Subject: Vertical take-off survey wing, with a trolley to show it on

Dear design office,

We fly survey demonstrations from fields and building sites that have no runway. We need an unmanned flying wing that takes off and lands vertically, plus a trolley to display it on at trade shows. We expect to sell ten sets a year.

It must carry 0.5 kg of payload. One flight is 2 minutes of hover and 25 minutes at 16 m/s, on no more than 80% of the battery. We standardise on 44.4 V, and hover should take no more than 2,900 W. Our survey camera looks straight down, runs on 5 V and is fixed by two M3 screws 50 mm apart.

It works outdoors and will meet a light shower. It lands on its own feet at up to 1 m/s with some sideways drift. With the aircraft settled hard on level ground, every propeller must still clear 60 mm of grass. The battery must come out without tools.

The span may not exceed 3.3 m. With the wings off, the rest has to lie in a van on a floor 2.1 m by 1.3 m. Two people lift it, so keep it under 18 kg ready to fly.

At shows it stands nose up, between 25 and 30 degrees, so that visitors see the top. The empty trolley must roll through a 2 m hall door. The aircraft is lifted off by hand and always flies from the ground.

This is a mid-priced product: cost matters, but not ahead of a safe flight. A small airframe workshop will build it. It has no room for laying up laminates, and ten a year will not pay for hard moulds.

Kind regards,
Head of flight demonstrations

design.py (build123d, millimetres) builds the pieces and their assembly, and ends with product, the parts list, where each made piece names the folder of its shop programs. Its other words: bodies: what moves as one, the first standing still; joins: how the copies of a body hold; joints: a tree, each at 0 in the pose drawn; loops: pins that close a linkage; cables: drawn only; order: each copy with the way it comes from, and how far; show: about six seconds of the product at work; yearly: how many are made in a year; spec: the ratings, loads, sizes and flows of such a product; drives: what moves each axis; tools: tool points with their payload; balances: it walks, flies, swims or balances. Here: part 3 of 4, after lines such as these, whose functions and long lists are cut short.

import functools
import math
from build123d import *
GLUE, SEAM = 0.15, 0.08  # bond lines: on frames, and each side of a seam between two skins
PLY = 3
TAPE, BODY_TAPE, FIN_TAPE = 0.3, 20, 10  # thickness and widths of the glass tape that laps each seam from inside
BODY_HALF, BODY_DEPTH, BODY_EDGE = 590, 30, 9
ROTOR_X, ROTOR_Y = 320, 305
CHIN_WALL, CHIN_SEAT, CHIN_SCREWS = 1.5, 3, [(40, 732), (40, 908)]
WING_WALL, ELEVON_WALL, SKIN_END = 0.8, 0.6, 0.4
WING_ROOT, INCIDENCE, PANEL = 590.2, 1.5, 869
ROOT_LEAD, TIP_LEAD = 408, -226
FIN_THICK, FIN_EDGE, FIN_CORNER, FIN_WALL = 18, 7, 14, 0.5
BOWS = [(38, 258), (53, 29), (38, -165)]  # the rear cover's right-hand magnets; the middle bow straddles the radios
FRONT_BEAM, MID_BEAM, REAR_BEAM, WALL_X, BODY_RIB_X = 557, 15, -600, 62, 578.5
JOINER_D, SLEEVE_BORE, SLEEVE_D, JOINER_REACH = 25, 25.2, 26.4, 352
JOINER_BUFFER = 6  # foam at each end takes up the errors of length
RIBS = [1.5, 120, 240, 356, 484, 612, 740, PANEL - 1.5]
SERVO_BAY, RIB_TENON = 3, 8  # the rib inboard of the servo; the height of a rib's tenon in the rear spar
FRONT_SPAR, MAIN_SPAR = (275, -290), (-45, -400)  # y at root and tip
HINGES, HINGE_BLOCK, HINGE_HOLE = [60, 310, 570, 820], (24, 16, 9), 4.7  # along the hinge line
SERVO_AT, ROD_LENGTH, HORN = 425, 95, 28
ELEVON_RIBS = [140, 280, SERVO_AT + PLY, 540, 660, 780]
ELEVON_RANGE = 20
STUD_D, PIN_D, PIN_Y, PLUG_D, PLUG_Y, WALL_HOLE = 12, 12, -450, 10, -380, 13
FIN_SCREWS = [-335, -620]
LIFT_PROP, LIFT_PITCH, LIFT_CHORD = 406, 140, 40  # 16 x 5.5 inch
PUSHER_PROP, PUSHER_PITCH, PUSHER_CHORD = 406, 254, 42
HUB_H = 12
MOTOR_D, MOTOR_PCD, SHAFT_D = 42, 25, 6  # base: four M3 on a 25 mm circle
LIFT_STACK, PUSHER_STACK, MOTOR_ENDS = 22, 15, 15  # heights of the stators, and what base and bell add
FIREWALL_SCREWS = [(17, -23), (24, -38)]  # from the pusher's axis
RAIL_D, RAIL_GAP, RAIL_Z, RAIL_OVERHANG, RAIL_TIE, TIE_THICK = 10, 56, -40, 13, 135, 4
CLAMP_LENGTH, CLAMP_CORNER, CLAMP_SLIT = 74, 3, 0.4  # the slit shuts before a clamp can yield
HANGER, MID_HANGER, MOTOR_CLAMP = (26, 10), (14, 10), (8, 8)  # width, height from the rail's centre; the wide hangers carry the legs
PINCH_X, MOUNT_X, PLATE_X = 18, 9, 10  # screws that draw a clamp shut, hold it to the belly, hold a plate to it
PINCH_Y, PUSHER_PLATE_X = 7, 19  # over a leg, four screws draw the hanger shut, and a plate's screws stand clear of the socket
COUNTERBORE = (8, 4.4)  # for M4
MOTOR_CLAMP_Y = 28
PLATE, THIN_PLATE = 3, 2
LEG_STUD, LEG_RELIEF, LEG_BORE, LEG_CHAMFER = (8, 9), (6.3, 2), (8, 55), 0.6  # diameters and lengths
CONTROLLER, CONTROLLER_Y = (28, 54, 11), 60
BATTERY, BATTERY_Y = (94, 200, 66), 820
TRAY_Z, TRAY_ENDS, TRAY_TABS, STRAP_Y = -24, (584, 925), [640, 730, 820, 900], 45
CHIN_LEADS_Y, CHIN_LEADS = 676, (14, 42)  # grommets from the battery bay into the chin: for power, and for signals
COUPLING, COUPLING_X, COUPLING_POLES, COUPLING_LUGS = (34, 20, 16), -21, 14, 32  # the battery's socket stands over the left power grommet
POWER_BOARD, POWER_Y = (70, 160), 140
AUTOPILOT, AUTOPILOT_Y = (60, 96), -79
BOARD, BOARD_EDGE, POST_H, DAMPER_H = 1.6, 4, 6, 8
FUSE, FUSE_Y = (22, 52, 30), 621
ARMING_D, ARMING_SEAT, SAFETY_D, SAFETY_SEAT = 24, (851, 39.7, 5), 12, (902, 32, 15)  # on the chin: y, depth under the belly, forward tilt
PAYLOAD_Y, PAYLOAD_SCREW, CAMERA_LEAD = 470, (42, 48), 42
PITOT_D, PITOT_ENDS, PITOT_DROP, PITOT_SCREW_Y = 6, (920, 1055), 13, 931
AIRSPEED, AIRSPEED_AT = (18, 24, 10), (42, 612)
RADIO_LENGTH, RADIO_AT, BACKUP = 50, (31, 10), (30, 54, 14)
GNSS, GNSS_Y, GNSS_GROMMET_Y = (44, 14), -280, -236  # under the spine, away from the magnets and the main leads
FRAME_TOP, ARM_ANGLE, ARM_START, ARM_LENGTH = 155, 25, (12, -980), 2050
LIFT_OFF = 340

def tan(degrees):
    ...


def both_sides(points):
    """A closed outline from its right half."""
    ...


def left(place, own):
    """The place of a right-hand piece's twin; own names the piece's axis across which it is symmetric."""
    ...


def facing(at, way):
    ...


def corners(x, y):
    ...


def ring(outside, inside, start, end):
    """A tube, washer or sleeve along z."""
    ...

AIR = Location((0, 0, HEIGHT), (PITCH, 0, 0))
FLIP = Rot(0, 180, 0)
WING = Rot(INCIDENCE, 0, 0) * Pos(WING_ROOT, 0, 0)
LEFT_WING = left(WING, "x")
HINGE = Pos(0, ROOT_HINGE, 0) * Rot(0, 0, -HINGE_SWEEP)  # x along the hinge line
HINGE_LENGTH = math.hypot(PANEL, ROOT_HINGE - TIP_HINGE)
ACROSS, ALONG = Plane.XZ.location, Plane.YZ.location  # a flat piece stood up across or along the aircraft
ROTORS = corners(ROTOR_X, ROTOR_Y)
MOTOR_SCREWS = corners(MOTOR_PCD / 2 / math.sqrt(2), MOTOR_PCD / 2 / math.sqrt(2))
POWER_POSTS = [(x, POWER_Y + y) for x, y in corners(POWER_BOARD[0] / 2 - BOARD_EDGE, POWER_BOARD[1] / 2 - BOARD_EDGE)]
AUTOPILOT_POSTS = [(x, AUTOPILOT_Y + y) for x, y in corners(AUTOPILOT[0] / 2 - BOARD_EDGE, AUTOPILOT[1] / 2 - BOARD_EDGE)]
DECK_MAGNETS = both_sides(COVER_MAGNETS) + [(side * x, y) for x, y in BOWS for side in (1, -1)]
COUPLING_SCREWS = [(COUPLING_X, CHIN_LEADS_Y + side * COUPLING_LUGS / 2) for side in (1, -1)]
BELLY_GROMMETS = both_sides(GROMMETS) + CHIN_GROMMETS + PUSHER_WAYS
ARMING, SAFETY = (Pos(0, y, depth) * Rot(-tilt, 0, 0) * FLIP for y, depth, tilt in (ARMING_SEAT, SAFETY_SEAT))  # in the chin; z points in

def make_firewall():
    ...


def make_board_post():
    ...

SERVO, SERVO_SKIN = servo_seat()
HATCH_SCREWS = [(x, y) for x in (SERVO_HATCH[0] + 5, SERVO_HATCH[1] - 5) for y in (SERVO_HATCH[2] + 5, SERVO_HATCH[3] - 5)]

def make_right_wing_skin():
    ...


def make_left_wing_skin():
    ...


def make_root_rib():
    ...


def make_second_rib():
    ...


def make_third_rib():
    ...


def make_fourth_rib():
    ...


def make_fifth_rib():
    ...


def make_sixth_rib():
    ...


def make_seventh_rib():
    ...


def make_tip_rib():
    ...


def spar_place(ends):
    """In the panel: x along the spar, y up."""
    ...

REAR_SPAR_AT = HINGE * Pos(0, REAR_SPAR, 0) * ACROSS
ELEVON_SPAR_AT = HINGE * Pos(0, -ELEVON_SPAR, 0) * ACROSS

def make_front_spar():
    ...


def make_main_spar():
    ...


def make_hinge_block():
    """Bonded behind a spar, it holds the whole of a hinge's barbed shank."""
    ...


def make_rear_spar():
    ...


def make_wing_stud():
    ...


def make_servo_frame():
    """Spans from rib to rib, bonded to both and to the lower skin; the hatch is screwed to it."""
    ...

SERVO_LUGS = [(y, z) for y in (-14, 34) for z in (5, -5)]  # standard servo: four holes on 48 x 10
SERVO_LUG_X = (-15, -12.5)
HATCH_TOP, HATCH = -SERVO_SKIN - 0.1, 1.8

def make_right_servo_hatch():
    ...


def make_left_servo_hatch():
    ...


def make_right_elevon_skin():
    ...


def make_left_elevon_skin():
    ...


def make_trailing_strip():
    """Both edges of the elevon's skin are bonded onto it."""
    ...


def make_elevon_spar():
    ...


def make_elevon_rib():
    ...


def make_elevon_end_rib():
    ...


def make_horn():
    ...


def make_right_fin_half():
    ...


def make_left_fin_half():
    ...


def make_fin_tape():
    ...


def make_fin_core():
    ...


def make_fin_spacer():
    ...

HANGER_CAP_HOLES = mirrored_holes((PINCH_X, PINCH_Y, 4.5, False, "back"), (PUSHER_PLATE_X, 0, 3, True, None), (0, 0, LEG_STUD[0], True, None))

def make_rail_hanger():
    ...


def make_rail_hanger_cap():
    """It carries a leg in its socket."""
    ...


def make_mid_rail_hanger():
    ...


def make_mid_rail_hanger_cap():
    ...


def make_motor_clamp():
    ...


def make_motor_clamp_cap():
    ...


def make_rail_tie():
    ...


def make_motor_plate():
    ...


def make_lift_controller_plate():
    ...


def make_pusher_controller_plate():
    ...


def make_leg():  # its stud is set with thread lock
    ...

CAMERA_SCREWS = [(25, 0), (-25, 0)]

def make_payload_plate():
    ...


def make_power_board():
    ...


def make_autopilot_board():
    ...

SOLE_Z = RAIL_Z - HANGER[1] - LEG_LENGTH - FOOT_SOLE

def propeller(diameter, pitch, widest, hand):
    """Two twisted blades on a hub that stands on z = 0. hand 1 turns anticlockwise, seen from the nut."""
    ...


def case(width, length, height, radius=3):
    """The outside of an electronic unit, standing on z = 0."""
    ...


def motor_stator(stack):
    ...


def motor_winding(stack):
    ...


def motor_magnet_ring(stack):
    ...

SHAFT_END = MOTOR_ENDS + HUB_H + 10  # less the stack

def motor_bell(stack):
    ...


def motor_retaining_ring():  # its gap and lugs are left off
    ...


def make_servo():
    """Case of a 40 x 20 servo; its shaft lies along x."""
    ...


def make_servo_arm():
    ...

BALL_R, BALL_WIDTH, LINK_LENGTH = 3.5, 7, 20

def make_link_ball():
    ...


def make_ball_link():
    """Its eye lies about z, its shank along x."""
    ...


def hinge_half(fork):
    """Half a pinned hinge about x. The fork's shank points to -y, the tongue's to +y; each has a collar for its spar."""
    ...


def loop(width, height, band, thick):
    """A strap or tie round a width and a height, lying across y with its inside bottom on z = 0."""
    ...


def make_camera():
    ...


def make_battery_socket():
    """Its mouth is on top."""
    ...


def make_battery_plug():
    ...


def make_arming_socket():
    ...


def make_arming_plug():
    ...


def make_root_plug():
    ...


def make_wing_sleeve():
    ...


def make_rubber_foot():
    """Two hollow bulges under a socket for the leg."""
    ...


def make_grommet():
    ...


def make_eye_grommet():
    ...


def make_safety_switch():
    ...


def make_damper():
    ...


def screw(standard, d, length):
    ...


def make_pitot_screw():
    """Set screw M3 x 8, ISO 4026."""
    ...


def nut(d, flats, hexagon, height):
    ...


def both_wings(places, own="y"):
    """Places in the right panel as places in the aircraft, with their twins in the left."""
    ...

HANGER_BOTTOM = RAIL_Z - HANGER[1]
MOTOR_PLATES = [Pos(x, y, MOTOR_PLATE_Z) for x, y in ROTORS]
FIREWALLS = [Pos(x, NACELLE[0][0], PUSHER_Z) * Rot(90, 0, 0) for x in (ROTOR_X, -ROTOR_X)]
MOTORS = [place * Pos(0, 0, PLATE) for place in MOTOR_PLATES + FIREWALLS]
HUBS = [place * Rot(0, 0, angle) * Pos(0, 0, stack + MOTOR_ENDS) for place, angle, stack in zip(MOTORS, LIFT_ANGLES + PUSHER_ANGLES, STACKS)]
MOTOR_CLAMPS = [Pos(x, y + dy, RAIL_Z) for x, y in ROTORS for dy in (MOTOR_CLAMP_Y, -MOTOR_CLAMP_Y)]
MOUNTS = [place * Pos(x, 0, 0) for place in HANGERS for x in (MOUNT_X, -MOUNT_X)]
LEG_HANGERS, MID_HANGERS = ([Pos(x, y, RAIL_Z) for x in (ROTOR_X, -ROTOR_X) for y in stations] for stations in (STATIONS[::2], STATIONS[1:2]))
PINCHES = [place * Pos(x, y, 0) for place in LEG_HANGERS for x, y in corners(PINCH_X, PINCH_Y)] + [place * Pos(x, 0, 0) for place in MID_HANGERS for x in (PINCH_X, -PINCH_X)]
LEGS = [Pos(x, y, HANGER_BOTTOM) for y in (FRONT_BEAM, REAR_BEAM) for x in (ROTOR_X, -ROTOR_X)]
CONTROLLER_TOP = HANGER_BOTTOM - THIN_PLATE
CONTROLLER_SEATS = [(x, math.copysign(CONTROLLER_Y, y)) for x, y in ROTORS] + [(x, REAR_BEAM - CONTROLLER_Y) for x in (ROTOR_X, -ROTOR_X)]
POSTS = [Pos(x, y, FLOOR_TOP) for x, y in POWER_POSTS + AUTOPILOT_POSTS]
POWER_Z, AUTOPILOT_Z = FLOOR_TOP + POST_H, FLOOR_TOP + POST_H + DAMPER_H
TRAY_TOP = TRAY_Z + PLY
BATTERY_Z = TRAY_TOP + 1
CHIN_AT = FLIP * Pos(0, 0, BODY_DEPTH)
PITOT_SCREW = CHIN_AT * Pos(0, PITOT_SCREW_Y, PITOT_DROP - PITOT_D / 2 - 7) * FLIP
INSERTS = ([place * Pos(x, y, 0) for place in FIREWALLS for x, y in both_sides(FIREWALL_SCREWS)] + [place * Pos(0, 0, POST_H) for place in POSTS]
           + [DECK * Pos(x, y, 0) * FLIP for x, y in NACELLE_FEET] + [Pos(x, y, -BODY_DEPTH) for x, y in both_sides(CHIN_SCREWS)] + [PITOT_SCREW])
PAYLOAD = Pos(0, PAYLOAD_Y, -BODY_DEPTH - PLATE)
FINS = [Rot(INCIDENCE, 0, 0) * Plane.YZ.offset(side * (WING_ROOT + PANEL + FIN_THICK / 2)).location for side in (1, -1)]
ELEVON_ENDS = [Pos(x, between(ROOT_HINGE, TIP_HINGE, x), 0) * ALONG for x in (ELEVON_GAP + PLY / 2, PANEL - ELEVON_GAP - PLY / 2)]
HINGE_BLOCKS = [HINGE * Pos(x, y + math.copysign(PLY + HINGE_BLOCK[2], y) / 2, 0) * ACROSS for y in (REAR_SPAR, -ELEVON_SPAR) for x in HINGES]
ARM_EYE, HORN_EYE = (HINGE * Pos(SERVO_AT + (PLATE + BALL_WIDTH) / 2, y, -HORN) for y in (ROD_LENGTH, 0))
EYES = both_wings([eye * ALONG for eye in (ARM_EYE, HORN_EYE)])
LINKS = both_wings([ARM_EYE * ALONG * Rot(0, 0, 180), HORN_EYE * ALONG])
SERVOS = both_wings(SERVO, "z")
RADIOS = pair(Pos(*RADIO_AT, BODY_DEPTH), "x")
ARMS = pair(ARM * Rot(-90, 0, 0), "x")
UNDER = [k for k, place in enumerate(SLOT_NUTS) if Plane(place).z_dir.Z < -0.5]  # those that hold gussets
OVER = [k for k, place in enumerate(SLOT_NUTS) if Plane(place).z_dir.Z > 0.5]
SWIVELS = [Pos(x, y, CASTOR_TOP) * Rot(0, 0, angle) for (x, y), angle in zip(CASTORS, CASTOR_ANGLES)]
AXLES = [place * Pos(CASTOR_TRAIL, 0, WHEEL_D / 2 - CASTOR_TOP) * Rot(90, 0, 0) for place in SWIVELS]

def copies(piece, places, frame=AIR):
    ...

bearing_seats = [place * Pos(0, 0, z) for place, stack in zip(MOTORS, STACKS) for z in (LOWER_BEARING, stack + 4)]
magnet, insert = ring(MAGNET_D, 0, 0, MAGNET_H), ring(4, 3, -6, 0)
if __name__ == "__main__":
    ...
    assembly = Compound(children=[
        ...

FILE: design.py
        # Wing panels
        AIR * WING * make_right_wing_skin(),  # Right wing skin-1
        AIR * LEFT_WING * make_left_wing_skin(),  # Left wing skin-1
        *copies(make_root_rib(), both_wings(Pos(RIBS[0], 0, 0) * ALONG, "z")),  # Root rib
        *copies(make_second_rib(), both_wings(Pos(RIBS[1], 0, 0) * ALONG, "z")),  # Second rib
        *copies(make_third_rib(), both_wings(Pos(RIBS[2], 0, 0) * ALONG, "z")),  # Third rib
        *copies(make_fourth_rib(), both_wings(Pos(RIBS[3], 0, 0) * ALONG, "z")),  # Fourth rib
        *copies(make_fifth_rib(), both_wings(Pos(RIBS[4], 0, 0) * ALONG, "z")),  # Fifth rib
        *copies(make_sixth_rib(), both_wings(Pos(RIBS[5], 0, 0) * ALONG, "z")),  # Sixth rib
        *copies(make_seventh_rib(), both_wings(Pos(RIBS[6], 0, 0) * ALONG, "z")),  # Seventh rib
        *copies(make_tip_rib(), both_wings(Pos(RIBS[7], 0, 0) * ALONG, "z")),  # Tip rib
        *copies(make_front_spar(), both_wings(spar_place(FRONT_SPAR), "z")),  # Front spar
        *copies(make_main_spar(), both_wings(spar_place(MAIN_SPAR), "z")),  # Main spar
        *copies(make_rear_spar(), both_wings(REAR_SPAR_AT, "z")),  # Rear spar
        *copies(make_wing_sleeve(), both_wings(ALONG)),  # Wing sleeve
        *copies(ring(JOINER_D, 0, JOINER_REACH, JOINER_REACH + JOINER_BUFFER), both_wings(ALONG)),  # Joiner buffer
        *copies(ring(PIN_D, PIN_D - 2, -22, RIBS[1] + 6), both_wings(Pos(0, PIN_Y, 0) * ALONG)),  # Drag pin
        *copies(make_wing_stud(), both_wings([facing((PLY, y, 0), (-1, 0, 0)) for y in (ROTOR_Y, -ROTOR_Y)])),  # Wing stud
        *copies(make_root_plug(), both_wings(Pos(0, PLUG_Y, 0) * ALONG)),  # Root plug
        *copies(make_right_fin_half(), FINS),  # Right fin half
        *copies(make_left_fin_half(), [place * FLIP for place in FINS]),  # Left fin half
        *copies(make_fin_tape(), FINS),  # Fin tape
        *copies(make_fin_core(), FINS),  # Fin core
        *copies(make_fin_spacer(), [place * Pos(y, 0, 0) for place in FINS for y in FIN_SCREWS]),  # Fin spacer
        *copies(screw("ISO7380", 4, 25), both_wings([Pos(PANEL + FIN_THICK, y, 0) * ALONG for y in FIN_SCREWS])),  # Fin screw
        # Elevons and their drives
        AIR * WING * HINGE * make_right_elevon_skin(),  # Right elevon skin-1
        AIR * left(WING * HINGE, "x") * make_left_elevon_skin(),  # Left elevon skin-1
        *copies(make_trailing_strip(), both_wings(HINGE, "z")),  # Trailing strip
        *copies(make_elevon_spar(), both_wings(ELEVON_SPAR_AT, "z")),  # Elevon spar
        *copies(make_elevon_rib(), both_wings([HINGE * Pos(x, 0, 0) * ALONG for x in ELEVON_RIBS], "z")),  # Elevon rib
        *copies(make_elevon_end_rib(), both_wings(ELEVON_ENDS, "z")),  # Elevon end rib
        *copies(make_horn(), both_wings(HINGE * Pos(SERVO_AT, 0, 0) * ALONG, "z")),  # Horn
        *copies(make_hinge_block(), both_wings(HINGE_BLOCKS, "z")),  # Hinge block
        *copies(hinge_half(False), both_wings([HINGE * Pos(x, 0, 0) for x in HINGES], "x")),  # Hinge tongue
        *copies(hinge_half(True), both_wings([HINGE * Pos(x, 0, 0) for x in HINGES], "x")),  # Hinge fork
        *copies(make_servo_frame(), both_wings(SERVO * Pos(0, 0, PLY + WING_WALL + GLUE - SERVO_SKIN), "z")),  # Servo frame
        AIR * WING * SERVO * make_right_servo_hatch(),  # Right servo hatch-1
        AIR * left(WING * SERVO, "x") * make_left_servo_hatch(),  # Left servo hatch-1
        *copies(screw("TAPPING", 2.2, 9.5), both_wings([SERVO * Pos(x, y, HATCH_TOP - HATCH) * FLIP for x, y in HATCH_SCREWS])),  # Hatch screw
        *copies(make_servo(), SERVOS),  # Servo
        *copies(make_servo_arm(), both_wings(HINGE * Pos(SERVO_AT, ROD_LENGTH, 0), "y")),  # Servo arm
        *copies(screw("TAPPING", 2.9, 9.5), both_wings([SERVO * Pos(SERVO_LUG_X[1], y, z) * ALONG for y, z in SERVO_LUGS])),  # Servo screw
        *copies(make_link_ball(), EYES),  # Link ball
        *copies(make_ball_link(), LINKS),  # Ball link
        *copies(ring(3, 0, -75, 0), both_wings(HORN_EYE * facing((0, ROD_LENGTH - 10, 0), (0, 1, 0)))),  # Pushrod

        *copies(nut(3, 5.5, 2.4, 2.4), [link * facing((LINK_LENGTH, 0, 0), (1, 0, 0)) for link in LINKS]),  # Rod nut
        *copies(screw("ISO4762", 3, 16), [eye * Pos(0, 0, BALL_WIDTH / 2) for eye in EYES]),  # Link screw
        *copies(nut(3, 5.5, 2.4, 4), [eye * Pos(0, 0, -BALL_WIDTH / 2 - PLATE) * FLIP for eye in EYES]),  # Link nut
        # Rails and legs
        *copies(ring(RAIL_D, RAIL_D - 2, -FRONT_BEAM - RAIL_OVERHANG, RAIL_OVERHANG - REAR_BEAM), [Pos(x + dx, 0, RAIL_Z) * ACROSS for x in (ROTOR_X, -ROTOR_X) for dx in (RAIL_GAP / 2, -RAIL_GAP / 2)]),  # Rail
        *copies(make_rail_tie(), [Pos(x, y + dy, RAIL_Z) * ACROSS for x, y in ROTORS for dy in (RAIL_TIE, -RAIL_TIE)]),  # Rail tie
        *copies(make_eye_grommet(), [Pos(x, y, RAIL_Z) * ACROSS for x, y in corners(ROTOR_X, ROTOR_Y - RAIL_TIE)]),  # Eye grommet
        *copies(make_rail_hanger(), LEG_HANGERS),  # Rail hanger
        *copies(make_mid_rail_hanger(), MID_HANGERS),  # Mid rail hanger
        *copies(screw("ISO4762", 4, 16), [place * Pos(0, 0, CLAMP_SLIT / 2 + COUNTERBORE[1]) * FLIP for place in MOUNTS]),  # Hanger screw
        *copies(make_rail_hanger_cap(), [place * FLIP for place in LEG_HANGERS]),  # Rail hanger cap
        *copies(make_mid_rail_hanger_cap(), [place * FLIP for place in MID_HANGERS]),  # Mid rail hanger cap
        *copies(screw("ISO4762", 4, 12), [place * Pos(0, 0, COUNTERBORE[1] - HANGER[1]) * FLIP for place in PINCHES]),  # Cap screw
        *copies(make_leg(), LEGS),  # Leg
        *copies(make_rubber_foot(), [place * Pos(0, 0, SOLE_Z - HANGER_BOTTOM) for place in LEGS]),  # Rubber foot
        *copies(make_motor_clamp(), [place * FLIP for place in MOTOR_CLAMPS]),  # Motor clamp
        *copies(make_motor_clamp_cap(), MOTOR_CLAMPS),  # Motor clamp cap
        *copies(make_motor_plate(), MOTOR_PLATES),  # Motor plate
        *copies(screw("ISO4762", 3, 14), [place * Pos(x, 0, MOTOR_CLAMP[1]) for place in MOTOR_CLAMPS for x in (PINCH_X, -PINCH_X)]),  # Clamp screw
        *copies(screw("ISO7380", 3, 8), [place * Pos(x, y, 0) * FLIP for place in MOTOR_PLATES for x, y in corners(PLATE_X, MOTOR_CLAMP_Y)]
                + [Pos(x + side * dx, y, CONTROLLER_TOP) * FLIP for x in (ROTOR_X, -ROTOR_X) for dx, y in ((PLATE_X, 0), (PUSHER_PLATE_X, REAR_BEAM)) for side in (1, -1)]),  # Plate screw
        *copies(make_firewall(), FIREWALLS),  # Firewall
        *copies(insert, INSERTS),  # Insert
        *copies(screw("ISO7380", 3, 8), [place * Pos(x, y, PLATE) for place in FIREWALLS for x, y in both_sides(FIREWALL_SCREWS)]),  # Firewall screw
        # Motors and propellers
        *copies(motor_stator(LIFT_STACK), MOTORS[:4]),  # Motor stator
        *copies(motor_winding(LIFT_STACK), MOTORS[:4]),  # Motor winding
        *copies(ring(13, 8.26, 0, 5), bearing_seats[:8]),  # Motor bearing outer ring
        *copies(ring(8.2, SHAFT_D, 0, 5), bearing_seats[:8]),  # Motor bearing inner ring
        *copies(motor_bell(LIFT_STACK), MOTORS[:4]),  # Motor bell
        *copies(motor_magnet_ring(LIFT_STACK), MOTORS[:4]),  # Motor magnet ring
        *copies(motor_retaining_ring(), MOTORS[:4]),  # Motor retaining ring
        *copies(motor_stator(PUSHER_STACK), MOTORS[4:]),  # Pusher motor stator
        *copies(motor_winding(PUSHER_STACK), MOTORS[4:]),  # Pusher motor winding
        *copies(ring(13, 8.26, 0, 5), bearing_seats[8:]),  # Pusher motor bearing outer ring
        *copies(ring(8.2, SHAFT_D, 0, 5), bearing_seats[8:]),  # Pusher motor bearing inner ring
        *copies(motor_bell(PUSHER_STACK), MOTORS[4:]),  # Pusher motor bell
        *copies(motor_magnet_ring(PUSHER_STACK), MOTORS[4:]),  # Pusher motor magnet ring
        *copies(motor_retaining_ring(), MOTORS[4:]),  # Pusher motor retaining ring
        *copies(screw("ISO7380", 3, 8), [place * Pos(x, y, -PLATE) * FLIP for place in MOTORS for x, y in MOTOR_SCREWS]),  # Motor screw
        *copies(propeller(LIFT_PROP, LIFT_PITCH, LIFT_CHORD, -1), [HUBS[0], HUBS[3]]),  # Lift propeller CW
        *copies(propeller(LIFT_PROP, LIFT_PITCH, LIFT_CHORD, 1), [HUBS[1], HUBS[2]]),  # Lift propeller CCW
        AIR * HUBS[4] * Pos(0, 0, HUB_H) * FLIP * propeller(PUSHER_PROP, PUSHER_PITCH, PUSHER_CHORD, -1),  # Pusher propeller CW-1
        AIR * HUBS[5] * Pos(0, 0, HUB_H) * FLIP * propeller(PUSHER_PROP, PUSHER_PITCH, PUSHER_CHORD, 1),  # Pusher propeller CCW-1
        *copies(ring(18, 6.4, 0, 1.6), [hub * Pos(0, 0, HUB_H) for hub in HUBS]),  # Hub washer
        *copies(nut(6, 10, 5.2, 7), [hub * Pos(0, 0, HUB_H + 1.6) for hub in HUBS]),  # Hub nut
        # Electrics
        *copies(make_lift_controller_plate(), [Pos(x, 0, CONTROLLER_TOP) for x in (ROTOR_X, -ROTOR_X)]),  # Lift controller plate
        *copies(make_pusher_controller_plate(), [Pos(x, REAR_BEAM, CONTROLLER_TOP) for x in (ROTOR_X, -ROTOR_X)]),  # Pusher controller plate
        *copies(case(*CONTROLLER), [Pos(x, y, CONTROLLER_TOP - CONTROLLER[2]) for x, y in CONTROLLER_SEATS]),  # Motor controller
        *copies(loop(CONTROLLER[0], CONTROLLER[2] + THIN_PLATE, 4.6, 1.2), [Pos(x, y, CONTROLLER_TOP - CONTROLLER[2]) for x, y in CONTROLLER_SEATS]),  # Cable tie
        *copies(make_grommet(), [Pos(x, y, -BODY_DEPTH) for x, y in BELLY_GROMMETS] + [Pos(0, GNSS_GROMMET_Y, BODY_DEPTH) * FLIP]),  # Grommet
        AIR * Pos(0, BATTERY_Y, TRAY_TOP) * case(BATTERY[0] - 6, 150, 1),  # Battery pad-1
        AIR * Pos(0, BATTERY_Y, BATTERY_Z) * case(*BATTERY),  # Battery-1
        *copies(loop(BATTERY[0], BATTERY[2] + PLY + 1, 20, 1.5), [Pos(0, BATTERY_Y + y, TRAY_Z) for y in (STRAP_Y, -STRAP_Y)]),  # Battery strap
        AIR * Pos(COUPLING_X, CHIN_LEADS_Y, TRAY_TOP) * make_battery_socket(),  # Battery socket-1
        *copies(screw("ISO7380", 4, 8), [Pos(x, y, TRAY_TOP + 3) for x, y in COUPLING_SCREWS]),  # Socket screw
        AIR * Pos(COUPLING_X, CHIN_LEADS_Y, TRAY_TOP + COUPLING[2]) * make_battery_plug(),  # Battery plug-1
        AIR * CHIN_AT * ARMING * make_arming_socket(),  # Arming socket-1
        AIR * CHIN_AT * ARMING * make_arming_plug(),  # Arming plug-1
        AIR * CHIN_AT * ARMING * Pos(0, 0, CHIN_SEAT) * nut(ARMING_D, 30, 4, 4),  # Arming nut-1
        AIR * Pos(CHIN_LEADS[0], FUSE_Y, TRAY_TOP) * case(*FUSE),  # Main fuse-1
        AIR * CHIN_AT * SAFETY * make_safety_switch(),  # Safety switch-1
        AIR * CHIN_AT * SAFETY * Pos(0, 0, CHIN_SEAT) * nut(SAFETY_D, 17, 2.5, 2.5),  # Switch nut-1
        *copies(make_board_post(), POSTS),  # Board post
        AIR * Pos(0, POWER_Y, POWER_Z) * make_power_board(),  # Power board-1
        *copies(make_damper(), [place * Pos(0, 0, POST_H) for place in POSTS[4:]]),  # Damper
        AIR * Pos(0, AUTOPILOT_Y, AUTOPILOT_Z) * make_autopilot_board(),  # Autopilot board-1
        *copies(screw("ISO4762", 3, 6), [Pos(x, y, POWER_Z + BOARD) for x, y in POWER_POSTS] + [Pos(x, y, AUTOPILOT_Z + BOARD) for x, y in AUTOPILOT_POSTS]),  # Board screw
        AIR * RADIOS[0] * case(28, RADIO_LENGTH, 12),  # Telemetry radio-1
        AIR * RADIOS[1] * case(26, RADIO_LENGTH, 14),  # Control receiver-1
        AIR * Pos(0, GNSS_Y, BODY_DEPTH) * ring(GNSS[0], 0, 0, GNSS[1]),  # GNSS receiver-1
        AIR * Pos(0, RADIO_AT[1], BODY_DEPTH) * case(*BACKUP),  # Backup battery-1
        AIR * CHIN_AT * facing((0, 0, PITOT_DROP), (0, 1, 0)) * ring(PITOT_D, 2, *PITOT_ENDS),  # Pitot tube-1
        AIR * PITOT_SCREW * Pos(0, 0, 1) * make_pitot_screw(),  # Pitot screw-1
        AIR * Pos(*AIRSPEED_AT, TRAY_TOP) * case(*AIRSPEED),  # Airspeed sensor-1
        AIR * PAYLOAD * make_payload_plate(),  # Payload plate-1
        *copies(screw("ISO7380", 4, 10), [PAYLOAD * Pos(x, y, 0) * FLIP for x, y in corners(*PAYLOAD_SCREW)]),  # Payload screw
        AIR * PAYLOAD * FLIP * make_camera(),  # Camera-1
        *copies(screw("ISO7380", 3, 5), [PAYLOAD * Pos(x, y, -2) * FLIP for x, y in CAMERA_SCREWS]),  # Camera screw
    ])


# ---------------------------------------------------------------- The product


def point(place, frame=AIR):
    return [round(v, 3) for v in (frame * place).position]


def way(direction, place=Location(), frame=AIR):
    return [round(v, 5) for v in (frame * place * Pos(direction)).position - (frame * place).position]


def named(piece, *numbers):
    return [f"{piece}-{n}" for n in numbers]


def span(piece, first, count):
    return named(piece, *range(first, first + count))


def made(material, finish, *names):
    return {name: {"folder": name.lower().replace(" ", "_"), "material": material, "finish": finish} for name in names}


def bought(name, material, finish, grams, **more):
    return {"bought": name, "material": material, "finish": finish, "grams": grams, **more}


def thread(male, d, start, end):
    return {"male": male, "d": d, "pitch": {3: 0.5, 4: 0.7, 5: 0.8, 6: 1, 8: 1.25, 10: 1.5, 12: 0.75, 24: 1.5}[d], "from": list(start), "to": list(end)}


ORANGE, SIDES = "#f4560d paint", ("Right", "Left")
LIFT_MOTOR = "brushless outrunner motor 4222, 280 rpm/V, 44.4 V 1750 W, sensorless"
PUSHER_MOTOR = "brushless outrunner motor 4215, 235 rpm/V, 44.4 V 1150 W, sensorless"
SERVO_UNIT = "digital servo 40 x 20, 4.8 to 8.4 V, 2 N m, metal gears 300:1, potentiometer"
CASTOR, PIN_HINGE, LINK = "swivel castor 90 mm with brake, M10 stem", "pinned control surface hinge 4.5 mm with barbed shanks", "ball link M3"
ROOT_PLUG, ARMING_UNIT = "keyed 3-pin connector 10 mm, 5 A", "anti-spark arming switch with pull-out plug and auxiliary contact, 60 V 200 A"
RIB_NAMES = ["Root rib", "Second rib", "Third rib", "Fourth rib", "Fifth rib", "Sixth rib", "Seventh rib", "Tip rib"]


def motor_parts(prefix, unit, stack, stator, winding, bell, magnets):
    """The parts of one type of motor, with the grams of four of them."""
    end = stack + SHAFT_END
    return {f"{prefix} stator": bought(unit, "aluminium and electrical steel", "black anodised aluminium", stator, threads=[thread(False, 3, (x, y, 0), (x, y, 5)) for x, y in MOTOR_SCREWS]),
            f"{prefix} winding": bought(unit, "copper", "copper", winding),
            f"{prefix} bearing outer ring": bought(unit, "bearing steel", "steel", 2),
            f"{prefix} bearing inner ring": bought(unit, "bearing steel", "steel", 1),
            f"{prefix} bell": bought(unit, "aluminium on a steel shaft", "#c9a45c anodised aluminium", bell, threads=[thread(True, 6, (0, 0, end), (0, 0, end - 11))]),
            f"{prefix} magnet ring": bought(unit, "steel with magnets", "blackened steel", magnets),
            f"{prefix} retaining ring": bought(unit, "spring steel", "blackened steel", 0.1)}


pieces = {
    **made("ABS", ORANGE, "Upper shell", "Lower shell", "Spine", "Right fin half", "Left fin half"),
    **made("PC", "#14191b plastic", "Front cover", "Rear cover"),
    **made("PA12", ORANGE, "Chin", "Nacelle", "Right servo hatch", "Left servo hatch"),
    **made("PA12", "black plastic", "Cover grip", "Front bow", "Mid bow", "Rear bow", "Board post", "Bolt guide", "Fin spacer", "Strut shoe", "Right leg saddle", "Left leg saddle"),
    **made("PA12", "#d9cf78 plastic", "Tail rest"),
    **made("acetal (POM)", "black plastic", "Front cup"),
    **made("plywood", "plywood", "Front beam", "Mid beam", "Rear beam", "Spine wall", "Body rib", "Tail rib", "Rest rib", "Nacelle seat", "Hard point", "Mid hard point",
           "Rear hard point", "Leg cheek", "Wall block", "Magnet seat", "Bow seat", "Mid bow seat", "Keel floor", "Battery tray", *RIB_NAMES, "Front spar", "Main spar", "Rear spar",
           "Elevon spar", "Elevon rib", "Hinge block", "Cover frame", "Cover key", "Servo frame"),
    **made("plywood", ORANGE, "Right wing skin", "Left wing skin", "Right elevon skin", "Left elevon skin", "Elevon end rib"),
    **made("spruce", ORANGE, "Trailing strip"),
    **made("foam", "white foam", "Fin core"),
    **made("aluminium 7075-T6", "black anodised aluminium", "Rail hanger", "Rail hanger cap", "Mid rail hanger", "Mid rail hanger cap", "Motor clamp", "Motor clamp cap", "Leg"),
    **made("aluminium 6061-T6", "black anodised aluminium", "Motor plate", "Lift controller plate", "Pusher controller plate", "Payload plate", "Horn"),
    **made("aluminium 6061-T6", "aluminium", "Rail tie", "Wing stud", "Rear gusset", "Front gusset", "Corner bracket"),
    **made("aluminium 6061-T6", ORANGE, "Firewall"),
    **made("aluminium 6063-T6", "black anodised aluminium", "Trolley arm", "Trolley bar", "Trolley strut"),
    **made("FR4", "green", "Power board", "Autopilot board"),
    "Slot nut": bought("T-slot nut M5 for a 6 mm slot", "steel", "zinc steel", 4, threads=[thread(False, 5, (0, 0, -0.8), (0, 0, -6))]),
    "Castor stem": bought(CASTOR, "steel", "zinc steel", 70, threads=[thread(True, 10, (0, 0, 18), (0, 0, 0))]),
    "Castor fork": bought(CASTOR, "steel", "zinc steel", 170),
    "Castor wheel": bought(CASTOR, "rubber tyre on nylon", "black rubber", 120),
    "Tee nut": bought("pronged tee nut M4", "steel", "zinc steel", 1.3, threads=[thread(False, 4, (0, 0, 1), (0, 0, -3))]),
    **{name: bought(f"glass fibre joining tape {width} mm, laid in epoxy", "glass fibre", "#d8dcc4 plastic", grams)
       for name, width, grams in (("Front rim tape", BODY_TAPE, 26), ("Rear rim tape", BODY_TAPE, 24), ("Duct tape", BODY_TAPE, 13), ("Fin tape", FIN_TAPE, 8))},
    "Cover seal": bought("self-adhesive extra-soft closed-cell foam tape 5 x 1.5, 14 kPa at most when squeezed by a third", "foam", "black foam", 1),
    "Body sleeve": bought("phenolic sleeve tube 26.4 x 25.2 x 1163", "phenolic laminate", "#8a6238 plastic", 76),
    "Wing sleeve": bought("phenolic sleeve tube 26.4 x 25.2 x 360, one end closed", "phenolic laminate", "#8a6238 plastic", 25),
    "Wing joiner": bought("carbon fibre tube 25 x 23 x 1884", "carbon fibre", "black plastic", 220),
    "Joiner buffer": bought("self-adhesive foam pad 25 x 6", "foam", "black foam", 0.3),
    "Drag pin": bought("carbon fibre tube 12 x 10 x 148", "carbon fibre", "black plastic", 8),
    "Rail": bought("carbon fibre tube 10 x 8 x 1183", "carbon fibre", "black plastic", 52),
    "Root socket": bought(ROOT_PLUG + ", socket", "PA6", "black plastic", 3),
    "Root plug": bought(ROOT_PLUG + ", plug", "PA6", "black plastic", 3),
    "Hinge tongue": bought(PIN_HINGE, "PA6", "white plastic", 0.7),
    "Hinge fork": bought(PIN_HINGE, "PA6", "white plastic", 0.8),
    "Servo": bought(SERVO_UNIT, "PA6-GF30", "black plastic", 54),
    "Servo arm": bought(SERVO_UNIT, "aluminium", "black anodised aluminium", 6),
    "Link ball": bought(LINK, "brass", "brass", 1),
    "Ball link": bought(LINK, "PA6", "black plastic", 0.7, threads=[thread(False, 3, (LINK_LENGTH, 0, 0), (LINK_LENGTH - 12, 0, 0))]),
    "Rubber foot": bought("push-on hollow rubber spring 30 x 50 for a 12 mm leg, 20 mm of stroke at 250 N", "rubber", "black rubber", 18),
    **motor_parts("Motor", LIFT_MOTOR, LIFT_STACK, 112, 48, 26, 67),
    **motor_parts("Pusher motor", PUSHER_MOTOR, PUSHER_STACK, 84, 36, 24, 48),
    **{f"Lift propeller {hand}": bought(f"propeller 16 x 5.5 inch {hand}", "carbon fibre", "#5a564e plastic", 44) for hand in ("CW", "CCW")},
    **{f"Pusher propeller {hand}": bought(f"pusher propeller 16 x 10 inch {hand}", "glass-filled nylon", "black plastic", 52) for hand in ("CW", "CCW")},
    "Hub washer": bought("ISO 7093 large washer M6", "steel", "zinc steel", 2.8),
    "Motor controller": bought("brushless motor controller (ESC) 60 A 44.4 V with brake and current limit", "electronics in a sleeve", "black plastic", 48),
    "Cable tie": bought("cable tie 4.6 mm", "PA6", "black plastic", 0.7, flexible=True),
    "Grommet": bought("rubber grommet 15 / 20", "rubber EPDM", "black rubber", 1.5),
    "Eye grommet": bought("oval rubber grommet 13 x 5 / 17 x 9", "rubber EPDM", "black rubber", 0.6),
    "Battery": bought("hard-case lithium-polymer battery pack 12S 44.4 V 10 Ah 25C with protection circuit and thermistor", "cells in a hard case", "#30343a plastic", 2600),
    "Battery pad": bought("hook-and-loop pad", "fabric", "black fabric", 6),
    "Battery strap": bought("hook-and-loop strap 20 mm", "fabric", "black fabric", 7),
    **{f"Battery {half}": bought(f"keyed two-pole connector 200 A 60 V, {half}", "PA6", "#e8c21a plastic", 18) for half in ("plug", "socket")},
    "Arming socket": bought(ARMING_UNIT, "PA6", "black plastic", 22, threads=[thread(True, ARMING_D, (0, 0, 26), (0, 0, 0))]),
    "Arming nut": bought("panel nut M24 x 1.5", "PA6", "black plastic", 2, threads=[thread(False, ARMING_D, (0, 0, 0), (0, 0, 4))]),
    "Arming plug": bought(ARMING_UNIT, "PA6", "red plastic", 10),
    "Main fuse": bought("MIDI fuse 200 A 58 V in a covered holder with two M5 studs", "PA6", "black plastic", 30),
    "Safety switch": bought("safety push switch with lamp 12 mm, 3.3 V", "PA6", "red plastic", 4, threads=[thread(True, SAFETY_D, (0, 0, 20), (0, 0, 0))]),
    "Switch nut": bought("panel nut M12 x 0.75", "brass", "nickel", 2, threads=[thread(False, SAFETY_D, (0, 0, 0), (0, 0, 2.5))]),
    "Damper": bought("vibration damper 8 x 8, M3 stud and bush", "steel and rubber", "black rubber", 1.5,
                     threads=[thread(True, 3, (0, 0, 0), (0, 0, -5)), thread(False, 3, (0, 0, DAMPER_H), (0, 0, 2))]),
    "Telemetry radio": bought("telemetry radio 920 MHz 5 V 0.5 W", "ABS", "black plastic", 22),
    "Control receiver": bought("control receiver 2.4 GHz 5 V 0.3 W", "ABS", "black plastic", 14),
    "GNSS receiver": bought("GNSS receiver with compass 5 V 0.3 W", "ABS", "black plastic", 32),
    "Backup battery": bought("backup battery LiFePO4 2S 6.6 V 0.7 Ah with protection circuit, thermistor and charging plug", "cells in a sleeve", "#2c58a8 plastic", 44),
    "Pitot tube": bought("pitot-static tube 6 x 135", "aluminium", "aluminium", 9),
    "Airspeed sensor": bought("differential pressure airspeed sensor 5 V 0.1 W", "ABS", "black plastic", 5),
    "Camera": bought("survey camera 5 V 2 W", "aluminium", "black plastic", 70),
    **{name: {"bought": size} for name, size in {
        "Gusset screw": "ISO7380 M5x10", "Cup screw": "ISO4762 M5x12", "Castor nut": "ISO7040 M10", "Cover magnet": "MAGNET 10x3", "Deck magnet": "MAGNET 10x3",
        "Wing bolt washer": "ISO7089 M5", "Hatch screw": "TAPPING 2.2x9.5", "Servo screw": "TAPPING 2.9x9.5", "Pushrod": "ROD M3x75", "Link screw": "ISO4762 M3x16",
        "Link nut": "ISO10511 M3", "Rod nut": "ISO4032 M3", "Insert": "INSERT M3x6", "Washer": "ISO7089 M3", "Hub nut": "ISO7040 M6"}.items()},
    # The aircraft shakes: its screws that have no lock nut are bought with a nylon patch on the thread
    **{name: {"bought": size + " with locking patch"} for name, size in {
        "Wing bolt": "ISO4762 M5x16", "Fin screw": "ISO7380 M4x25", "Hanger screw": "ISO4762 M4x16", "Cap screw": "ISO4762 M4x12", "Clamp screw": "ISO4762 M3x14",
        "Plate screw": "ISO7380 M3x8", "Firewall screw": "ISO7380 M3x8", "Motor screw": "ISO7380 M3x8", "Board screw": "ISO4762 M3x6",
        "Payload screw": "ISO7380 M4x10", "Camera screw": "ISO7380 M3x5", "Nacelle screw": "ISO4762 M3x10", "Chin screw": "ISO4762 M3x6",
        "Socket screw": "ISO7380 M4x8", "Pitot screw": "ISO4026 M3x8"}.items()},
}
pieces["Leg"]["threads"] = [thread(True, LEG_STUD[0], (0, 0, LEG_STUD[1]), (0, 0, LEG_RELIEF[1]))]
pieces["Rail hanger cap"]["threads"] = [thread(False, d, (x, y, CLAMP_SLIT / 2), (x, y, HANGER[1])) for x, y, d, tapped, _ in HANGER_CAP_HOLES if tapped]

ROTOR_NAMES = ["front right rotor", "front left rotor", "rear right rotor", "rear left rotor", "right pusher", "left pusher"]
PROPELLERS = ["Lift propeller CW-1", "Lift propeller CCW-1", "Lift propeller CCW-2", "Lift propeller CW-2", "Pusher propeller CW-1", "Pusher propeller CCW-1"]
CASTOR_NAMES = ["rear", "right", "left"]
TOP, BOTTOM, AHEAD, BEHIND, RIGHT, LEFT = (way(v) for v in ((0, 0, 1), (0, 0, -1), (0, 1, 0), (0, -1, 0), (1, 0, 0), (-1, 0, 0)))
joins, joints, loops, drives, moving = [], [], [], [], {}


def join(how, firsts, seconds):
    """Each of the first copies to each of the second."""
    joins.extend([a, b, how] for a in firsts for b in seconds)


def join_each(how, firsts, seconds):
    joins.extend([a, b, how] for a, b in zip(firsts, seconds))


def put(names, side=None, travel=80, **more):
    return {"put": names if isinstance(names, list) else [names], **({"from": side, "travel": travel} if side else {}), **more}


def group(name, steps, side, travel):
    """Built aside, then put in as one."""
    return [{"group": name, "steps": steps}, put("@" + name, side, travel)]


def hinge(name, on, moves, place, frame=AIR, **more):
    joints.append({"name": name, "type": "hinge", "on": on, "moves": moves, "at": point(place, frame), "axis": way((0, 0, 1), place, frame), **more})


def trolley_steps():
    floor, steps = Location(), []
    for n, arm in enumerate(ARMS):
        steps += [put(f"Trolley arm-{n + 1}", [0, 0, 1]), put(span("Slot nut", 1 + 7 * n, 7), way((0, 0, 1), arm, floor), ARM_LENGTH)]
    steps += group("bar", [put("Trolley bar-1"), put(span("Slot nut", 15, 4), [1, 0, 0], 700), put(span("Slot nut", 19, 4), [-1, 0, 0], 700)], [0, 0, 1], 40)
    steps += [put(["Rear gusset-1", *span("Front gusset", 1, 2)], [0, 0, -1], 20), put(span("Gusset screw", 1, len(UNDER)), [0, 0, -1], 20),
              put([*span("Strut shoe", 1, 2), "Right leg saddle-1", "Left leg saddle-1", *span("Tail rest", 1, 2), "Corner bracket-1"], [0, 0, 1], 20),
              put(span("Cup screw", 1, len(OVER)), [0, 0, 1], 120)]
    for n in (1, 2):
        steps += group(f"strut {n}", [put(f"Trolley strut-{n}"), put(f"Slot nut-{22 + n}", BOTTOM, 40),
                                      put(f"Front cup-{n}", TOP, 20), put(f"Cup screw-{len(OVER) + n}", TOP, 40)], TOP, 50)
    steps += [put(span("Gusset screw", len(UNDER) + 1, 2), RIGHT, 20), put(f"Gusset screw-{len(UNDER) + 3}", [0, 0, -1], 20)]
    for n, name in enumerate(CASTOR_NAMES, 1):
        steps += [put([f"Castor {part}-{n}" for part in ("stem", "fork", "wheel")], [0, 0, -1], 30), put(f"Castor nut-{n}", [0, 0, 1], 40)]
        moving[f"{name} fork"], moving[f"{name} wheel"] = [f"Castor fork-{n}"], [f"Castor wheel-{n}"]
        # The brake is left undrawn inside the castor, with its pedal fixed to the fork
        hinge(f"{name} swivel", "trolley", f"{name} fork", SWIVELS[n - 1], floor)
        hinge(f"{name} wheel", f"{name} fork", f"{name} wheel", AXLES[n - 1], floor)
    return steps


def body_steps():
    ends, mids, walls, ribs = ["Front beam-1", "Rear beam-1"], span("Mid beam", 1, 2), span("Spine wall", 1, 2), span("Body rib", 1, 2)
    frames = [put("Battery tray-1"), put(span("Tee nut", 21, 2), BOTTOM, 10), put(walls[0], RIGHT, 20), put(walls[1], LEFT, 20), put(mids, TOP), put(ends, BOTTOM),
              put(named("Leg cheek", 1, 3) + named("Wall block", 1, 3), AHEAD, 20), put(named("Leg cheek", 2, 4) + named("Wall block", 2, 4), BEHIND, 20),
              put(ribs[0], RIGHT, 20), put(ribs[1], LEFT, 20),
              put("Body sleeve-1", RIGHT, 2 * BODY_HALF), put(span("Wing bolt washer", 1, 2), LEFT, 10), put(span("Wing bolt washer", 3, 2), RIGHT, 10),
              put(["Root socket-1", "Bolt guide-2"], LEFT, 20), put(["Root socket-2", "Bolt guide-4"], RIGHT, 20)]
    tapes, tail = ["Front rim tape-1", "Rear rim tape-1", *span("Duct tape", 1, 4)], span("Tail rib", 1, 2) + span("Rest rib", 1, 2)
    hard_points = [f"{piece}-{n}" for n in (1, 2) for piece in ("Hard point", "Mid hard point", "Rear hard point")]
    join("glue", walls, ends + mids + ["Battery tray-1", "Body sleeve-1"])
    join("glue", ribs, mids + ["Rear beam-1", "Body sleeve-1"])
    join("glue", tail, ["Rear beam-1"])
    join("glue", span("Mid hard point", 1, 2), mids)
    join("glue", span("Hard point", 1, 2), ends[:1])
    join("glue", span("Rear hard point", 1, 2), ends[1:])
    join("glue", span("Leg cheek", 1, 4) + span("Wall block", 1, 4), ends[:1])
    join_each("glue", span("Leg cheek", 1, 4) + span("Wall block", 1, 4), named("Hard point", 1, 1, 2, 2) + named("Spine wall", 1, 1, 2, 2))
    join_each("glue", span("Nacelle seat", 1, 2), tail[:2])
    join_each("glue", span("Wing bolt washer", 1, 4) + span("Root socket", 1, 2), named("Body rib", 1, 1, 2, 2, 1, 2))
    join_each("glue", span("Bolt guide", 1, 4), named("Body rib", 1, 1, 2, 2))
    inside = ends + mids + walls + ribs + tail + tapes
    join("glue", ["Lower shell-1"], inside + hard_points + ["Keel floor-1", "Upper shell-1"])
    seats, bow_seats, magnets = span("Magnet seat", 1, 4), ["Bow seat-1", "Mid bow seat-1", "Bow seat-2"], span("Deck magnet", 1, len(DECK_MAGNETS))
    join("glue", ["Upper shell-1"], inside + ["Spine-1", *span("Nacelle", 1, 2), *span("Nacelle seat", 1, 2), *seats, *bow_seats])
    join("glue", bow_seats, walls)
    join_each("glue", magnets, seats + [name for name in bow_seats for _ in range(2)])
    join("glue", ["Keel floor-1"], span("Board post", 1, 8))
    # The tee nuts hold by their prongs, and the inserts are melted in
    join_each("press", span("Tee nut", 1, 16) + span("Tee nut", 21, 2), [name for name in hard_points for _ in range(2)] + ["Keel floor-1"] * 4 + ["Battery tray-1"] * 2)
    nacelles = named("Nacelle", 1, 1, 1, 1, 2, 2, 2, 2)
    join_each("press", span("Insert", 1, len(INSERTS)), nacelles + span("Board post", 1, 8) + nacelles + ["Chin-1"] * 5)
    steps = [put("Lower shell-1"), put(tapes, TOP), put(span("Grommet", 1, len(BELLY_GROMMETS)), BOTTOM, 10), put(["Keel floor-1", *hard_points], TOP), put(span("Tee nut", 1, 16), TOP),
             *group("frames", frames, TOP, 80), put(tail, TOP), put(span("Nacelle seat", 1, 2), TOP),
             put("Bolt guide-1", path=[way((-2, 0, 0)), way((0, 0, 50))]), put("Bolt guide-3", path=[way((2, 0, 0)), way((0, 0, 50))]),
             put(span("Board post", 1, 8), TOP), put(span("Insert", 9, 8), TOP), put(span("Damper", 1, 4), TOP),
             *group("deck", [put("Upper shell-1"), put(seats + bow_seats, BOTTOM, 40), put([*magnets, f"Grommet-{len(BELLY_GROMMETS) + 1}"], TOP, 10)], TOP, 80),
             put("Cover seal-1", TOP), put("Spine-1", TOP), put(["Power board-1", "Autopilot board-1"], TOP, 120), put(span("Board screw", 1, 8), TOP, 120)]
    for n in (1, 2):
        steps += group(f"nacelle {n}", [put(f"Nacelle-{n}"), put(span("Insert", 4 * n - 3, 4), BEHIND, 20), put(span("Insert", 4 * n + 13, 4), BOTTOM, 20)], TOP, 40)
    into_arming, into_safety = (way((0, 0, 1), CHIN_AT * seat) for seat in (ARMING, SAFETY))
    chin = [put("Chin-1"), put(span("Insert", 25, 5), TOP, 20), put(["Arming socket-1", "Arming plug-1"], [-v for v in into_arming], 40), put("Arming nut-1", into_arming, 40),
            put("Safety switch-1", [-v for v in into_safety], 40), put("Switch nut-1", into_safety, 40), put("Pitot tube-1", AHEAD, 40), put("Pitot screw-1", TOP, 20)]
    return steps + [put(span("Washer", 1, 8), BOTTOM, 70), put(span("Nacelle screw", 1, 8), BOTTOM, 70),
                    *group("chin", chin, BOTTOM, 20), put(span("Washer", 9, 4), TOP), put(span("Chin screw", 1, 4), TOP),
                    put("Payload plate-1", BOTTOM, 20), put(span("Payload screw", 1, 4), BOTTOM, 20), put("Camera-1", BOTTOM, 20), put(span("Camera screw", 1, 2), BOTTOM, 50)]


def motor_steps(k):
    """One motor, screwed to its plate."""
    name, nut_side = ROTOR_NAMES[k], way((0, 0, 1), MOTORS[k])
    motor, n, plate = ("Motor", k + 1, "Motor plate") if k < 4 else ("Pusher motor", k - 3, "Firewall")
    turning = [f"{motor} bell-{n}", f"{motor} magnet ring-{n}", f"{motor} retaining ring-{n}", *span(f"{motor} bearing inner ring", 2 * n - 1, 2)]
    moving[name] = turning + [PROPELLERS[k], f"Hub washer-{k + 1}", f"Hub nut-{k + 1}"]
    hinge(name, "airframe", name, MOTORS[k])
    rated, peak, rpm = (1, 1.3, 10000) if k < 4 else (0.7, 0.8, 7000)  # a pusher is held to 20 A, and reaches this speed only in fast flight
    drives.append({"joint": name, "by": [f"{motor} stator-{n}", f"{motor} bell-{n}"], "rated": rated, "peak": peak, "speed": 6 * rpm, "brake": False})
    return [put(f"{plate}-{n}"), put([f"{motor} stator-{n}", f"{motor} winding-{n}", *span(f"{motor} bearing outer ring", 2 * n - 1, 2), *turning], nut_side, 20),
            put(span("Motor screw", 4 * k + 1, 4), [-v for v in nut_side], 20)]


def drive_steps():
    steps = []
    for side in (0, 1):
        rails, rotors = span("Rail", 2 * side + 1, 2), (side, side + 2)
        ties, eyes = [f"Rail tie-{2 * k + j}" for k in rotors for j in (1, 2)], [f"Eye grommet-{k + 1}" for k in rotors]
        ladder = [put(rails), put(ties[:2], AHEAD, 450), put(ties[2:], BEHIND, 450), put(eyes, AHEAD, 10)]
        join_each("snap", eyes, ties[1:3])
        for k in rotors:
            ladder += [put(span("Motor clamp cap", 2 * k + 1, 2), TOP, 20), put(span("Motor clamp", 2 * k + 1, 2), BOTTOM, 20), put(span("Clamp screw", 4 * k + 1, 4), TOP, 30),
                       *group(ROTOR_NAMES[k] + " motor", motor_steps(k), BOTTOM, 80), put(span("Plate screw", 4 * k + 1, 4), BOTTOM, 30)]
            join("clamp", span("Motor clamp cap", 2 * k + 1, 2) + span("Motor clamp", 2 * k + 1, 2), rails)
        join("glue", ties, rails)
        hangers = span("Rail hanger", 2 * side + 1, 2) + [f"Mid rail hanger-{side + 1}"]
        join("clamp", hangers + span("Rail hanger cap", 2 * side + 1, 2) + [f"Mid rail hanger cap-{side + 1}"], rails)
        steps += [put(hangers, BOTTOM, 20), put(span("Hanger screw", 6 * side + 1, 6), BOTTOM, 30), *group(f"{SIDES[side]} ladder", ladder, BOTTOM, 80)]
    steps += [put(span("Rail hanger cap", 1, 4) + span("Mid rail hanger cap", 1, 2), BOTTOM, 20), put(span("Cap screw", 1, len(PINCHES)), BOTTOM, 50),
              put(span("Lift controller plate", 1, 2) + span("Pusher controller plate", 1, 2), BOTTOM, 40),
              put(span("Plate screw", 17, 8), BOTTOM, 40), put(span("Leg", 1, 4), BOTTOM, 40), put(span("Rubber foot", 1, 4), BOTTOM, 30),
              put(span("Motor controller", 1, 6), BOTTOM, 20), put(span("Cable tie", 1, 6), in_place="tied")]
    plates = named("Lift controller plate", 1, 2, 1, 2) + span("Pusher controller plate", 1, 2)
    join_each("glue", span("Motor controller", 1, 6), plates)  # by foam tape that peels off
    join_each("tie", span("Cable tie", 1, 6), span("Motor controller", 1, 6))
    join_each("glue", span("Rubber foot", 1, 4), span("Leg", 1, 4))
    for k in (4, 5):
        steps += group(ROTOR_NAMES[k] + " motor", motor_steps(k), BEHIND, 20)
    return steps + [put(span("Firewall screw", 1, 8), BEHIND, 60)]

def panel_steps(side):
    n, hand, low = side + 1, SIDES[side], SIDES[side].lower()
    sign, frame = 1 - 2 * side, (WING, LEFT_WING)[side]
    down, out, inward = (way(v, frame) for v in ((0, 0, -1), (sign, 0, 0), (-sign, 0, 0)))
    on_hinge, on_servo = both_wings(HINGE, "x")[side], both_wings(SERVO, "x")[side]
    aft, along, back, under = way((0, -1, 0), on_hinge), way((sign, 0, 0), on_hinge), way((-sign, 0, 0), on_hinge), way((0, 0, -1), on_servo)
    ribs, spars, skin, rear_spar = [f"{rib}-{n}" for rib in RIB_NAMES], [f"Front spar-{n}", f"Main spar-{n}"], f"{hand} wing skin-1", f"Rear spar-{n}"
    studs, nuts, tongues, forks = span("Wing stud", 2 * side + 1, 2), span("Tee nut", 2 * side + 17, 2), span("Hinge tongue", 4 * side + 1, 4), span("Hinge fork", 4 * side + 1, 4)
    blocks, elevon_blocks, forward = span("Hinge block", 8 * side + 1, 4), span("Hinge block", 8 * side + 5, 4), [-v for v in aft]
    join("glue", [skin], ribs + spars + [rear_spar, f"Servo frame-{n}"])
    join("glue", ribs, spars + [rear_spar])
    join("glue", [f"Servo frame-{n}"], ribs[SERVO_BAY:SERVO_BAY + 2])
    join("glue", [f"Wing sleeve-{n}"], ribs[:4] + [f"Joiner buffer-{n}"])
    join("glue", [f"Drag pin-{n}"], ribs[:2])
    join("glue", studs + [f"Root plug-{n}"], ribs[:1])
    join("press", nuts, ribs[-1:])
    join("glue", tongues + blocks, [rear_spar])
    join_each("glue", tongues + forks, blocks + elevon_blocks)
    join("press", [f"Root plug-{n}"], [f"Root socket-{n}"])  # plugged in
    ladder = [put(ribs), put(spars, down), put(rear_spar, way((0, -1, 0), frame), 20), put([*blocks, f"Servo frame-{n}"], down, 40),
              put([f"Wing sleeve-{n}", f"Drag pin-{n}", f"Root plug-{n}"], inward, 380), put(f"Joiner buffer-{n}", inward, 380), put(studs, out, 20), put(nuts, inward, 10)]

    elevon_skin, elevon_spar, strip = f"{hand} elevon skin-1", f"Elevon spar-{n}", f"Trailing strip-{n}"
    elevon_ribs, end_ribs = span("Elevon rib", len(ELEVON_RIBS) * side + 1, len(ELEVON_RIBS)), span("Elevon end rib", 2 * side + 1, 2)
    join("glue", [elevon_skin], [elevon_spar, strip, *elevon_ribs, *end_ribs])
    join("glue", [elevon_spar], [f"Horn-{n}", *forks, *elevon_blocks, *elevon_ribs])
    join("glue", [f"Horn-{n}"], elevon_ribs[2:3])
    elevon = [put(elevon_spar), put(elevon_blocks + elevon_ribs, aft, 20), put(elevon_skin, along, HINGE_LENGTH + 40), put(strip, along, HINGE_LENGTH + 40),
              put(end_ribs[0], back, 20), put(end_ribs[1], along, 20), *[put([fork, tongue], forward, 40) for fork, tongue in zip(forks, tongues)], put(f"Horn-{n}", down, 20)]

    servo = [put(f"{hand} servo hatch-1"), put([f"Servo-{n}", f"Servo arm-{n}"], [-v for v in under], 50), put(span("Servo screw", 4 * side + 1, 4), along, 20)]
    balls, links = span("Link ball", 2 * side + 1, 2), span("Ball link", 2 * side + 1, 2)
    rod, jam_nuts = [put(f"Pushrod-{n}")], span("Rod nut", 2 * side + 1, 2)
    for k, end in enumerate((forward, aft)):
        rod += [put(jam_nuts[k], end, 20), put([links[k], balls[k]], end, 20)]
    screws, lock_nuts = span("Link screw", 2 * side + 1, 2), span("Link nut", 2 * side + 1, 2)

    halves, spacers = [f"Left fin half-{n}", f"Right fin half-{n}"], span("Fin spacer", 2 * side + 1, 2)
    join("glue", halves, [f"Fin core-{n}", f"Fin tape-{n}", *spacers])
    join("glue", halves[:1], halves[1:])
    fin = [put(halves[0]), put([f"Fin tape-{n}", f"Fin core-{n}"], RIGHT, 30), put(spacers, RIGHT, 30), put(halves[1], RIGHT, 30)]

    moving[f"{low} servo arm"] = [f"Servo arm-{n}", balls[0], screws[0], lock_nuts[0]]
    moving[f"{low} pushrod"] = [f"Pushrod-{n}", *links, *jam_nuts]
    moving[f"{low} elevon"] = [name for name in listed(elevon) if name not in tongues] + [balls[1], screws[1], lock_nuts[1]]
    hinge(f"{low} servo", "airframe", f"{low} servo arm", on_servo * ALONG, range=[-ELEVON_RANGE, ELEVON_RANGE])
    hinge(f"{low} pushrod", f"{low} servo arm", f"{low} pushrod", EYES[2 * side])  # both ends are ball joints that work in one plane
    hinge(f"{low} elevon", "airframe", f"{low} elevon", on_hinge * Pos(sign * HINGES[1], 0, 0) * ALONG)
    loops.append({"between": [f"{low} pushrod", f"{low} elevon"], "at": point(EYES[2 * side + 1]), "axis": along})
    drives.append({"joint": f"{low} servo", "by": [f"Servo-{n}", f"Servo arm-{n}"], "rated": 1, "peak": 2, "speed": 400, "brake": False})

    panel = [*ladder, put(skin, way(Vector(sign * PANEL, TIP_LEAD - ROOT_LEAD).normalized(), frame), 1200),  # drawn on from the tip, along the leading edge
             *group(f"{low} elevon", elevon, aft, 40), *group(f"{low} servo", servo, under, 40), put(span("Hatch screw", 4 * side + 1, 4), under, 20),
             *group(f"{low} pushrod", rod, along, 20), put(screws, along, 25), put(lock_nuts, back, 12),
             *group(f"{low} fin", fin, out, 20), put(span("Fin screw", 2 * side + 1, 2), out, 30)]
    return [*group(f"{low} panel", panel, out, JOINER_REACH + 20), put(span("Wing bolt", 2 * side + 1, 2), inward, 60)]


def closing_steps():
    on_deck = ["Backup battery-1", "Telemetry radio-1", "Control receiver-1"]
    bows, bow_magnets = ["Front bow-1", "Mid bow-1", "Rear bow-1"], span("Cover magnet", 5, 2 * len(BOWS))
    join("glue", [*on_deck, "GNSS receiver-1", "Cover seal-1"], ["Upper shell-1"])  # by foam tape that peels off
    join("glue", ["Airspeed sensor-1", "Main fuse-1"], ["Battery tray-1"])  # likewise
    join("glue", ["Battery pad-1"], ["Battery tray-1"])
    join("tie", span("Battery strap", 1, 2), ["Battery-1", "Battery tray-1"])  # closed by hook and loop
    join_each("snap", span("Grommet", 1, len(BELLY_GROMMETS) + 1), ["Lower shell-1"] * len(BELLY_GROMMETS) + ["Upper shell-1"])
    join("press", ["Battery plug-1"], ["Battery socket-1"])  # plugged in
    join("glue", ["Cover frame-1"], ["Front cover-1", "Cover key-1", *span("Cover magnet", 1, 4)])
    join("glue", ["Cover grip-1"], ["Front cover-1"])
    join("glue", ["Rear cover-1"], bows)
    join_each("glue", bow_magnets, [name for name in bows for _ in range(2)])
    join_each("magnet", span("Cover magnet", 1, len(DECK_MAGNETS)), span("Deck magnet", 1, len(DECK_MAGNETS)))
    return [put("GNSS receiver-1", path=[way((0, 8, 2.5)), way((0, 140, 0)), way((0, 0, 60))]),
            put(["Battery pad-1", "Airspeed sensor-1", "Main fuse-1", "Battery socket-1", *on_deck], TOP), put(span("Socket screw", 1, 2), TOP),
            put("Battery-1", TOP), put(span("Battery strap", 1, 2), in_place="tied"), put("Battery plug-1", TOP),
            *group("front cover", [put("Front cover-1"), put("Cover grip-1", TOP, 20), put("Cover frame-1", BOTTOM, 20), put(["Cover key-1", *span("Cover magnet", 1, 4)], BOTTOM, 20)], TOP, 60),
            *group("rear cover", [put("Rear cover-1"), put(bows, BOTTOM, 60), put(bow_magnets, BOTTOM, 20)], TOP, 70),
            *[put(names[part], side, 40) for part, side in ((slice(4), TOP), (slice(4, 6), BEHIND)) for names in (PROPELLERS, span("Hub washer", 1, 6), span("Hub nut", 1, 6))]]


def listed(steps):
    """Every copy that the steps put in."""
    return [name for step in steps for name in (listed(step["steps"]) if "group" in step else step["put"]) if name[0] != "@"]


# The aircraft only lies on the trolley, and is lifted off it by hand before it flies
joints.append({"name": "lift-off", "type": "slide", "on": "trolley", "moves": "airframe", "at": point(Location()), "axis": [0, 0, 1], "range": [0, LIFT_OFF], "comes_out": True, "lifts_off": True})
trolley = trolley_steps()
aircraft = body_steps() + drive_steps() + [put("Wing joiner-1", RIGHT, 1600)] + panel_steps(0) + panel_steps(1) + closing_steps()
turning = {name for names in moving.values() for name in names}


# ---------------------------------------------------------------- Wiring

# Supply rails
#   44.4 V  battery, by the arming plug, the 200 A fuse and the shunts of the power board: 65 A in hover, 105 A in transition, 200 A with all six
#           drives at their limits. 6 AWG leads to the fuse, then three of 10 AWG a pole, each to an 85 A terminal of its own
#   7.6 V   step-down converter on the power board, 5 A, over doubled contacts: the autopilot's servo rail; 2 A in flight, 4.6 A if both servos stall
#   6.6 V   backup battery, switched on by the arming plug's auxiliary contact. It lies under the main supply, so a diode lets it take over the servo rail
#           only if that fails; a diode ahead of the converter keeps it from the dead bus. The autopilot reads its voltage;
#           it is charged through its own plug, with the rear cover off. It leaves the servos 5 to 6 V, so they are of a wide-voltage type
#   5 V     step-down converter on the autopilot, from the servo rail, 2 A: radios, GNSS, airspeed sensor, camera
#   3.3 V   regulator on the autopilot, 0.6 A: processor, inertial sensor, barometer, safety switch
# Drivers and inputs
#   Four lift motors, two pushers: a 60 A controller each, set to 40 A for a lift motor (12 AWG) and to 20 A for a pusher (16 AWG); a pair from an
#   XT60 socket, three phases, and a signal lead from a timer output, all plugged at the controller.
#   The controllers sense the rotor by its back EMF and stop the propellers by braking.
#   Two servos with their potentiometers: a three-core lead each from a timer output, parted at the wing root.
#   GNSS with compass, telemetry radio, control receiver (through an inverter): a serial port each. Airspeed sensor: I2C. Camera: trigger and feedback lines.
#   The safety switch stops all outputs; pulling the arming plug cuts both batteries from everything.
cables = []


def lay(d, colour, *bends, frame=AIR):
    """A lead that runs straight from bend to bend and rounds each at 3.5 diameters."""
    bends = [Vector(*at) for at in bends]
    runs = [(b - a).normalized() for a, b in zip(bends, bends[1:])]
    stations = [(bends[0], runs[0])]
    for at, before, after in zip(bends[1:], runs, runs[1:]):
        reach = max(3.5 * d * tan(before.get_angle(after) / 2), d)
        stations += [(at - before * reach, before), (at + after * reach, after)]
    stations.append((bends[-1], runs[-1]))
    cables.append({"d": d, "finish": f"{colour} rubber", "through": [["airframe", point(Pos(at), frame), way(run, frame=frame)] for at, run in stations]})


def lay_both(d, colour, *bends, frames=(AIR, AIR)):
    """A lead on the right side and its twin on the left. For a colour, 1 or -1 gives the pole, which changes places there."""
    for side, frame in zip((1, -1), frames):
        lay(d, {1: "red", -1: "black"}[colour * side] if colour in (1, -1) else colour, *[(side * x, y, z) for x, y, z in bends], frame=frame)


OUTLET_Z, SOCKET_Z, CONTROLLER_Z = POWER_Z + BOARD + 14, AUTOPILOT_Z + BOARD + 3.5, CONTROLLER_TOP - CONTROLLER[2] / 2
POWER_RUN, SIGNAL_RUN, KEEL_Z, CHIN_RUN = -14, -10, -20, -54  # heights of the leads: under the bays' walls, under the sleeve, in the chin
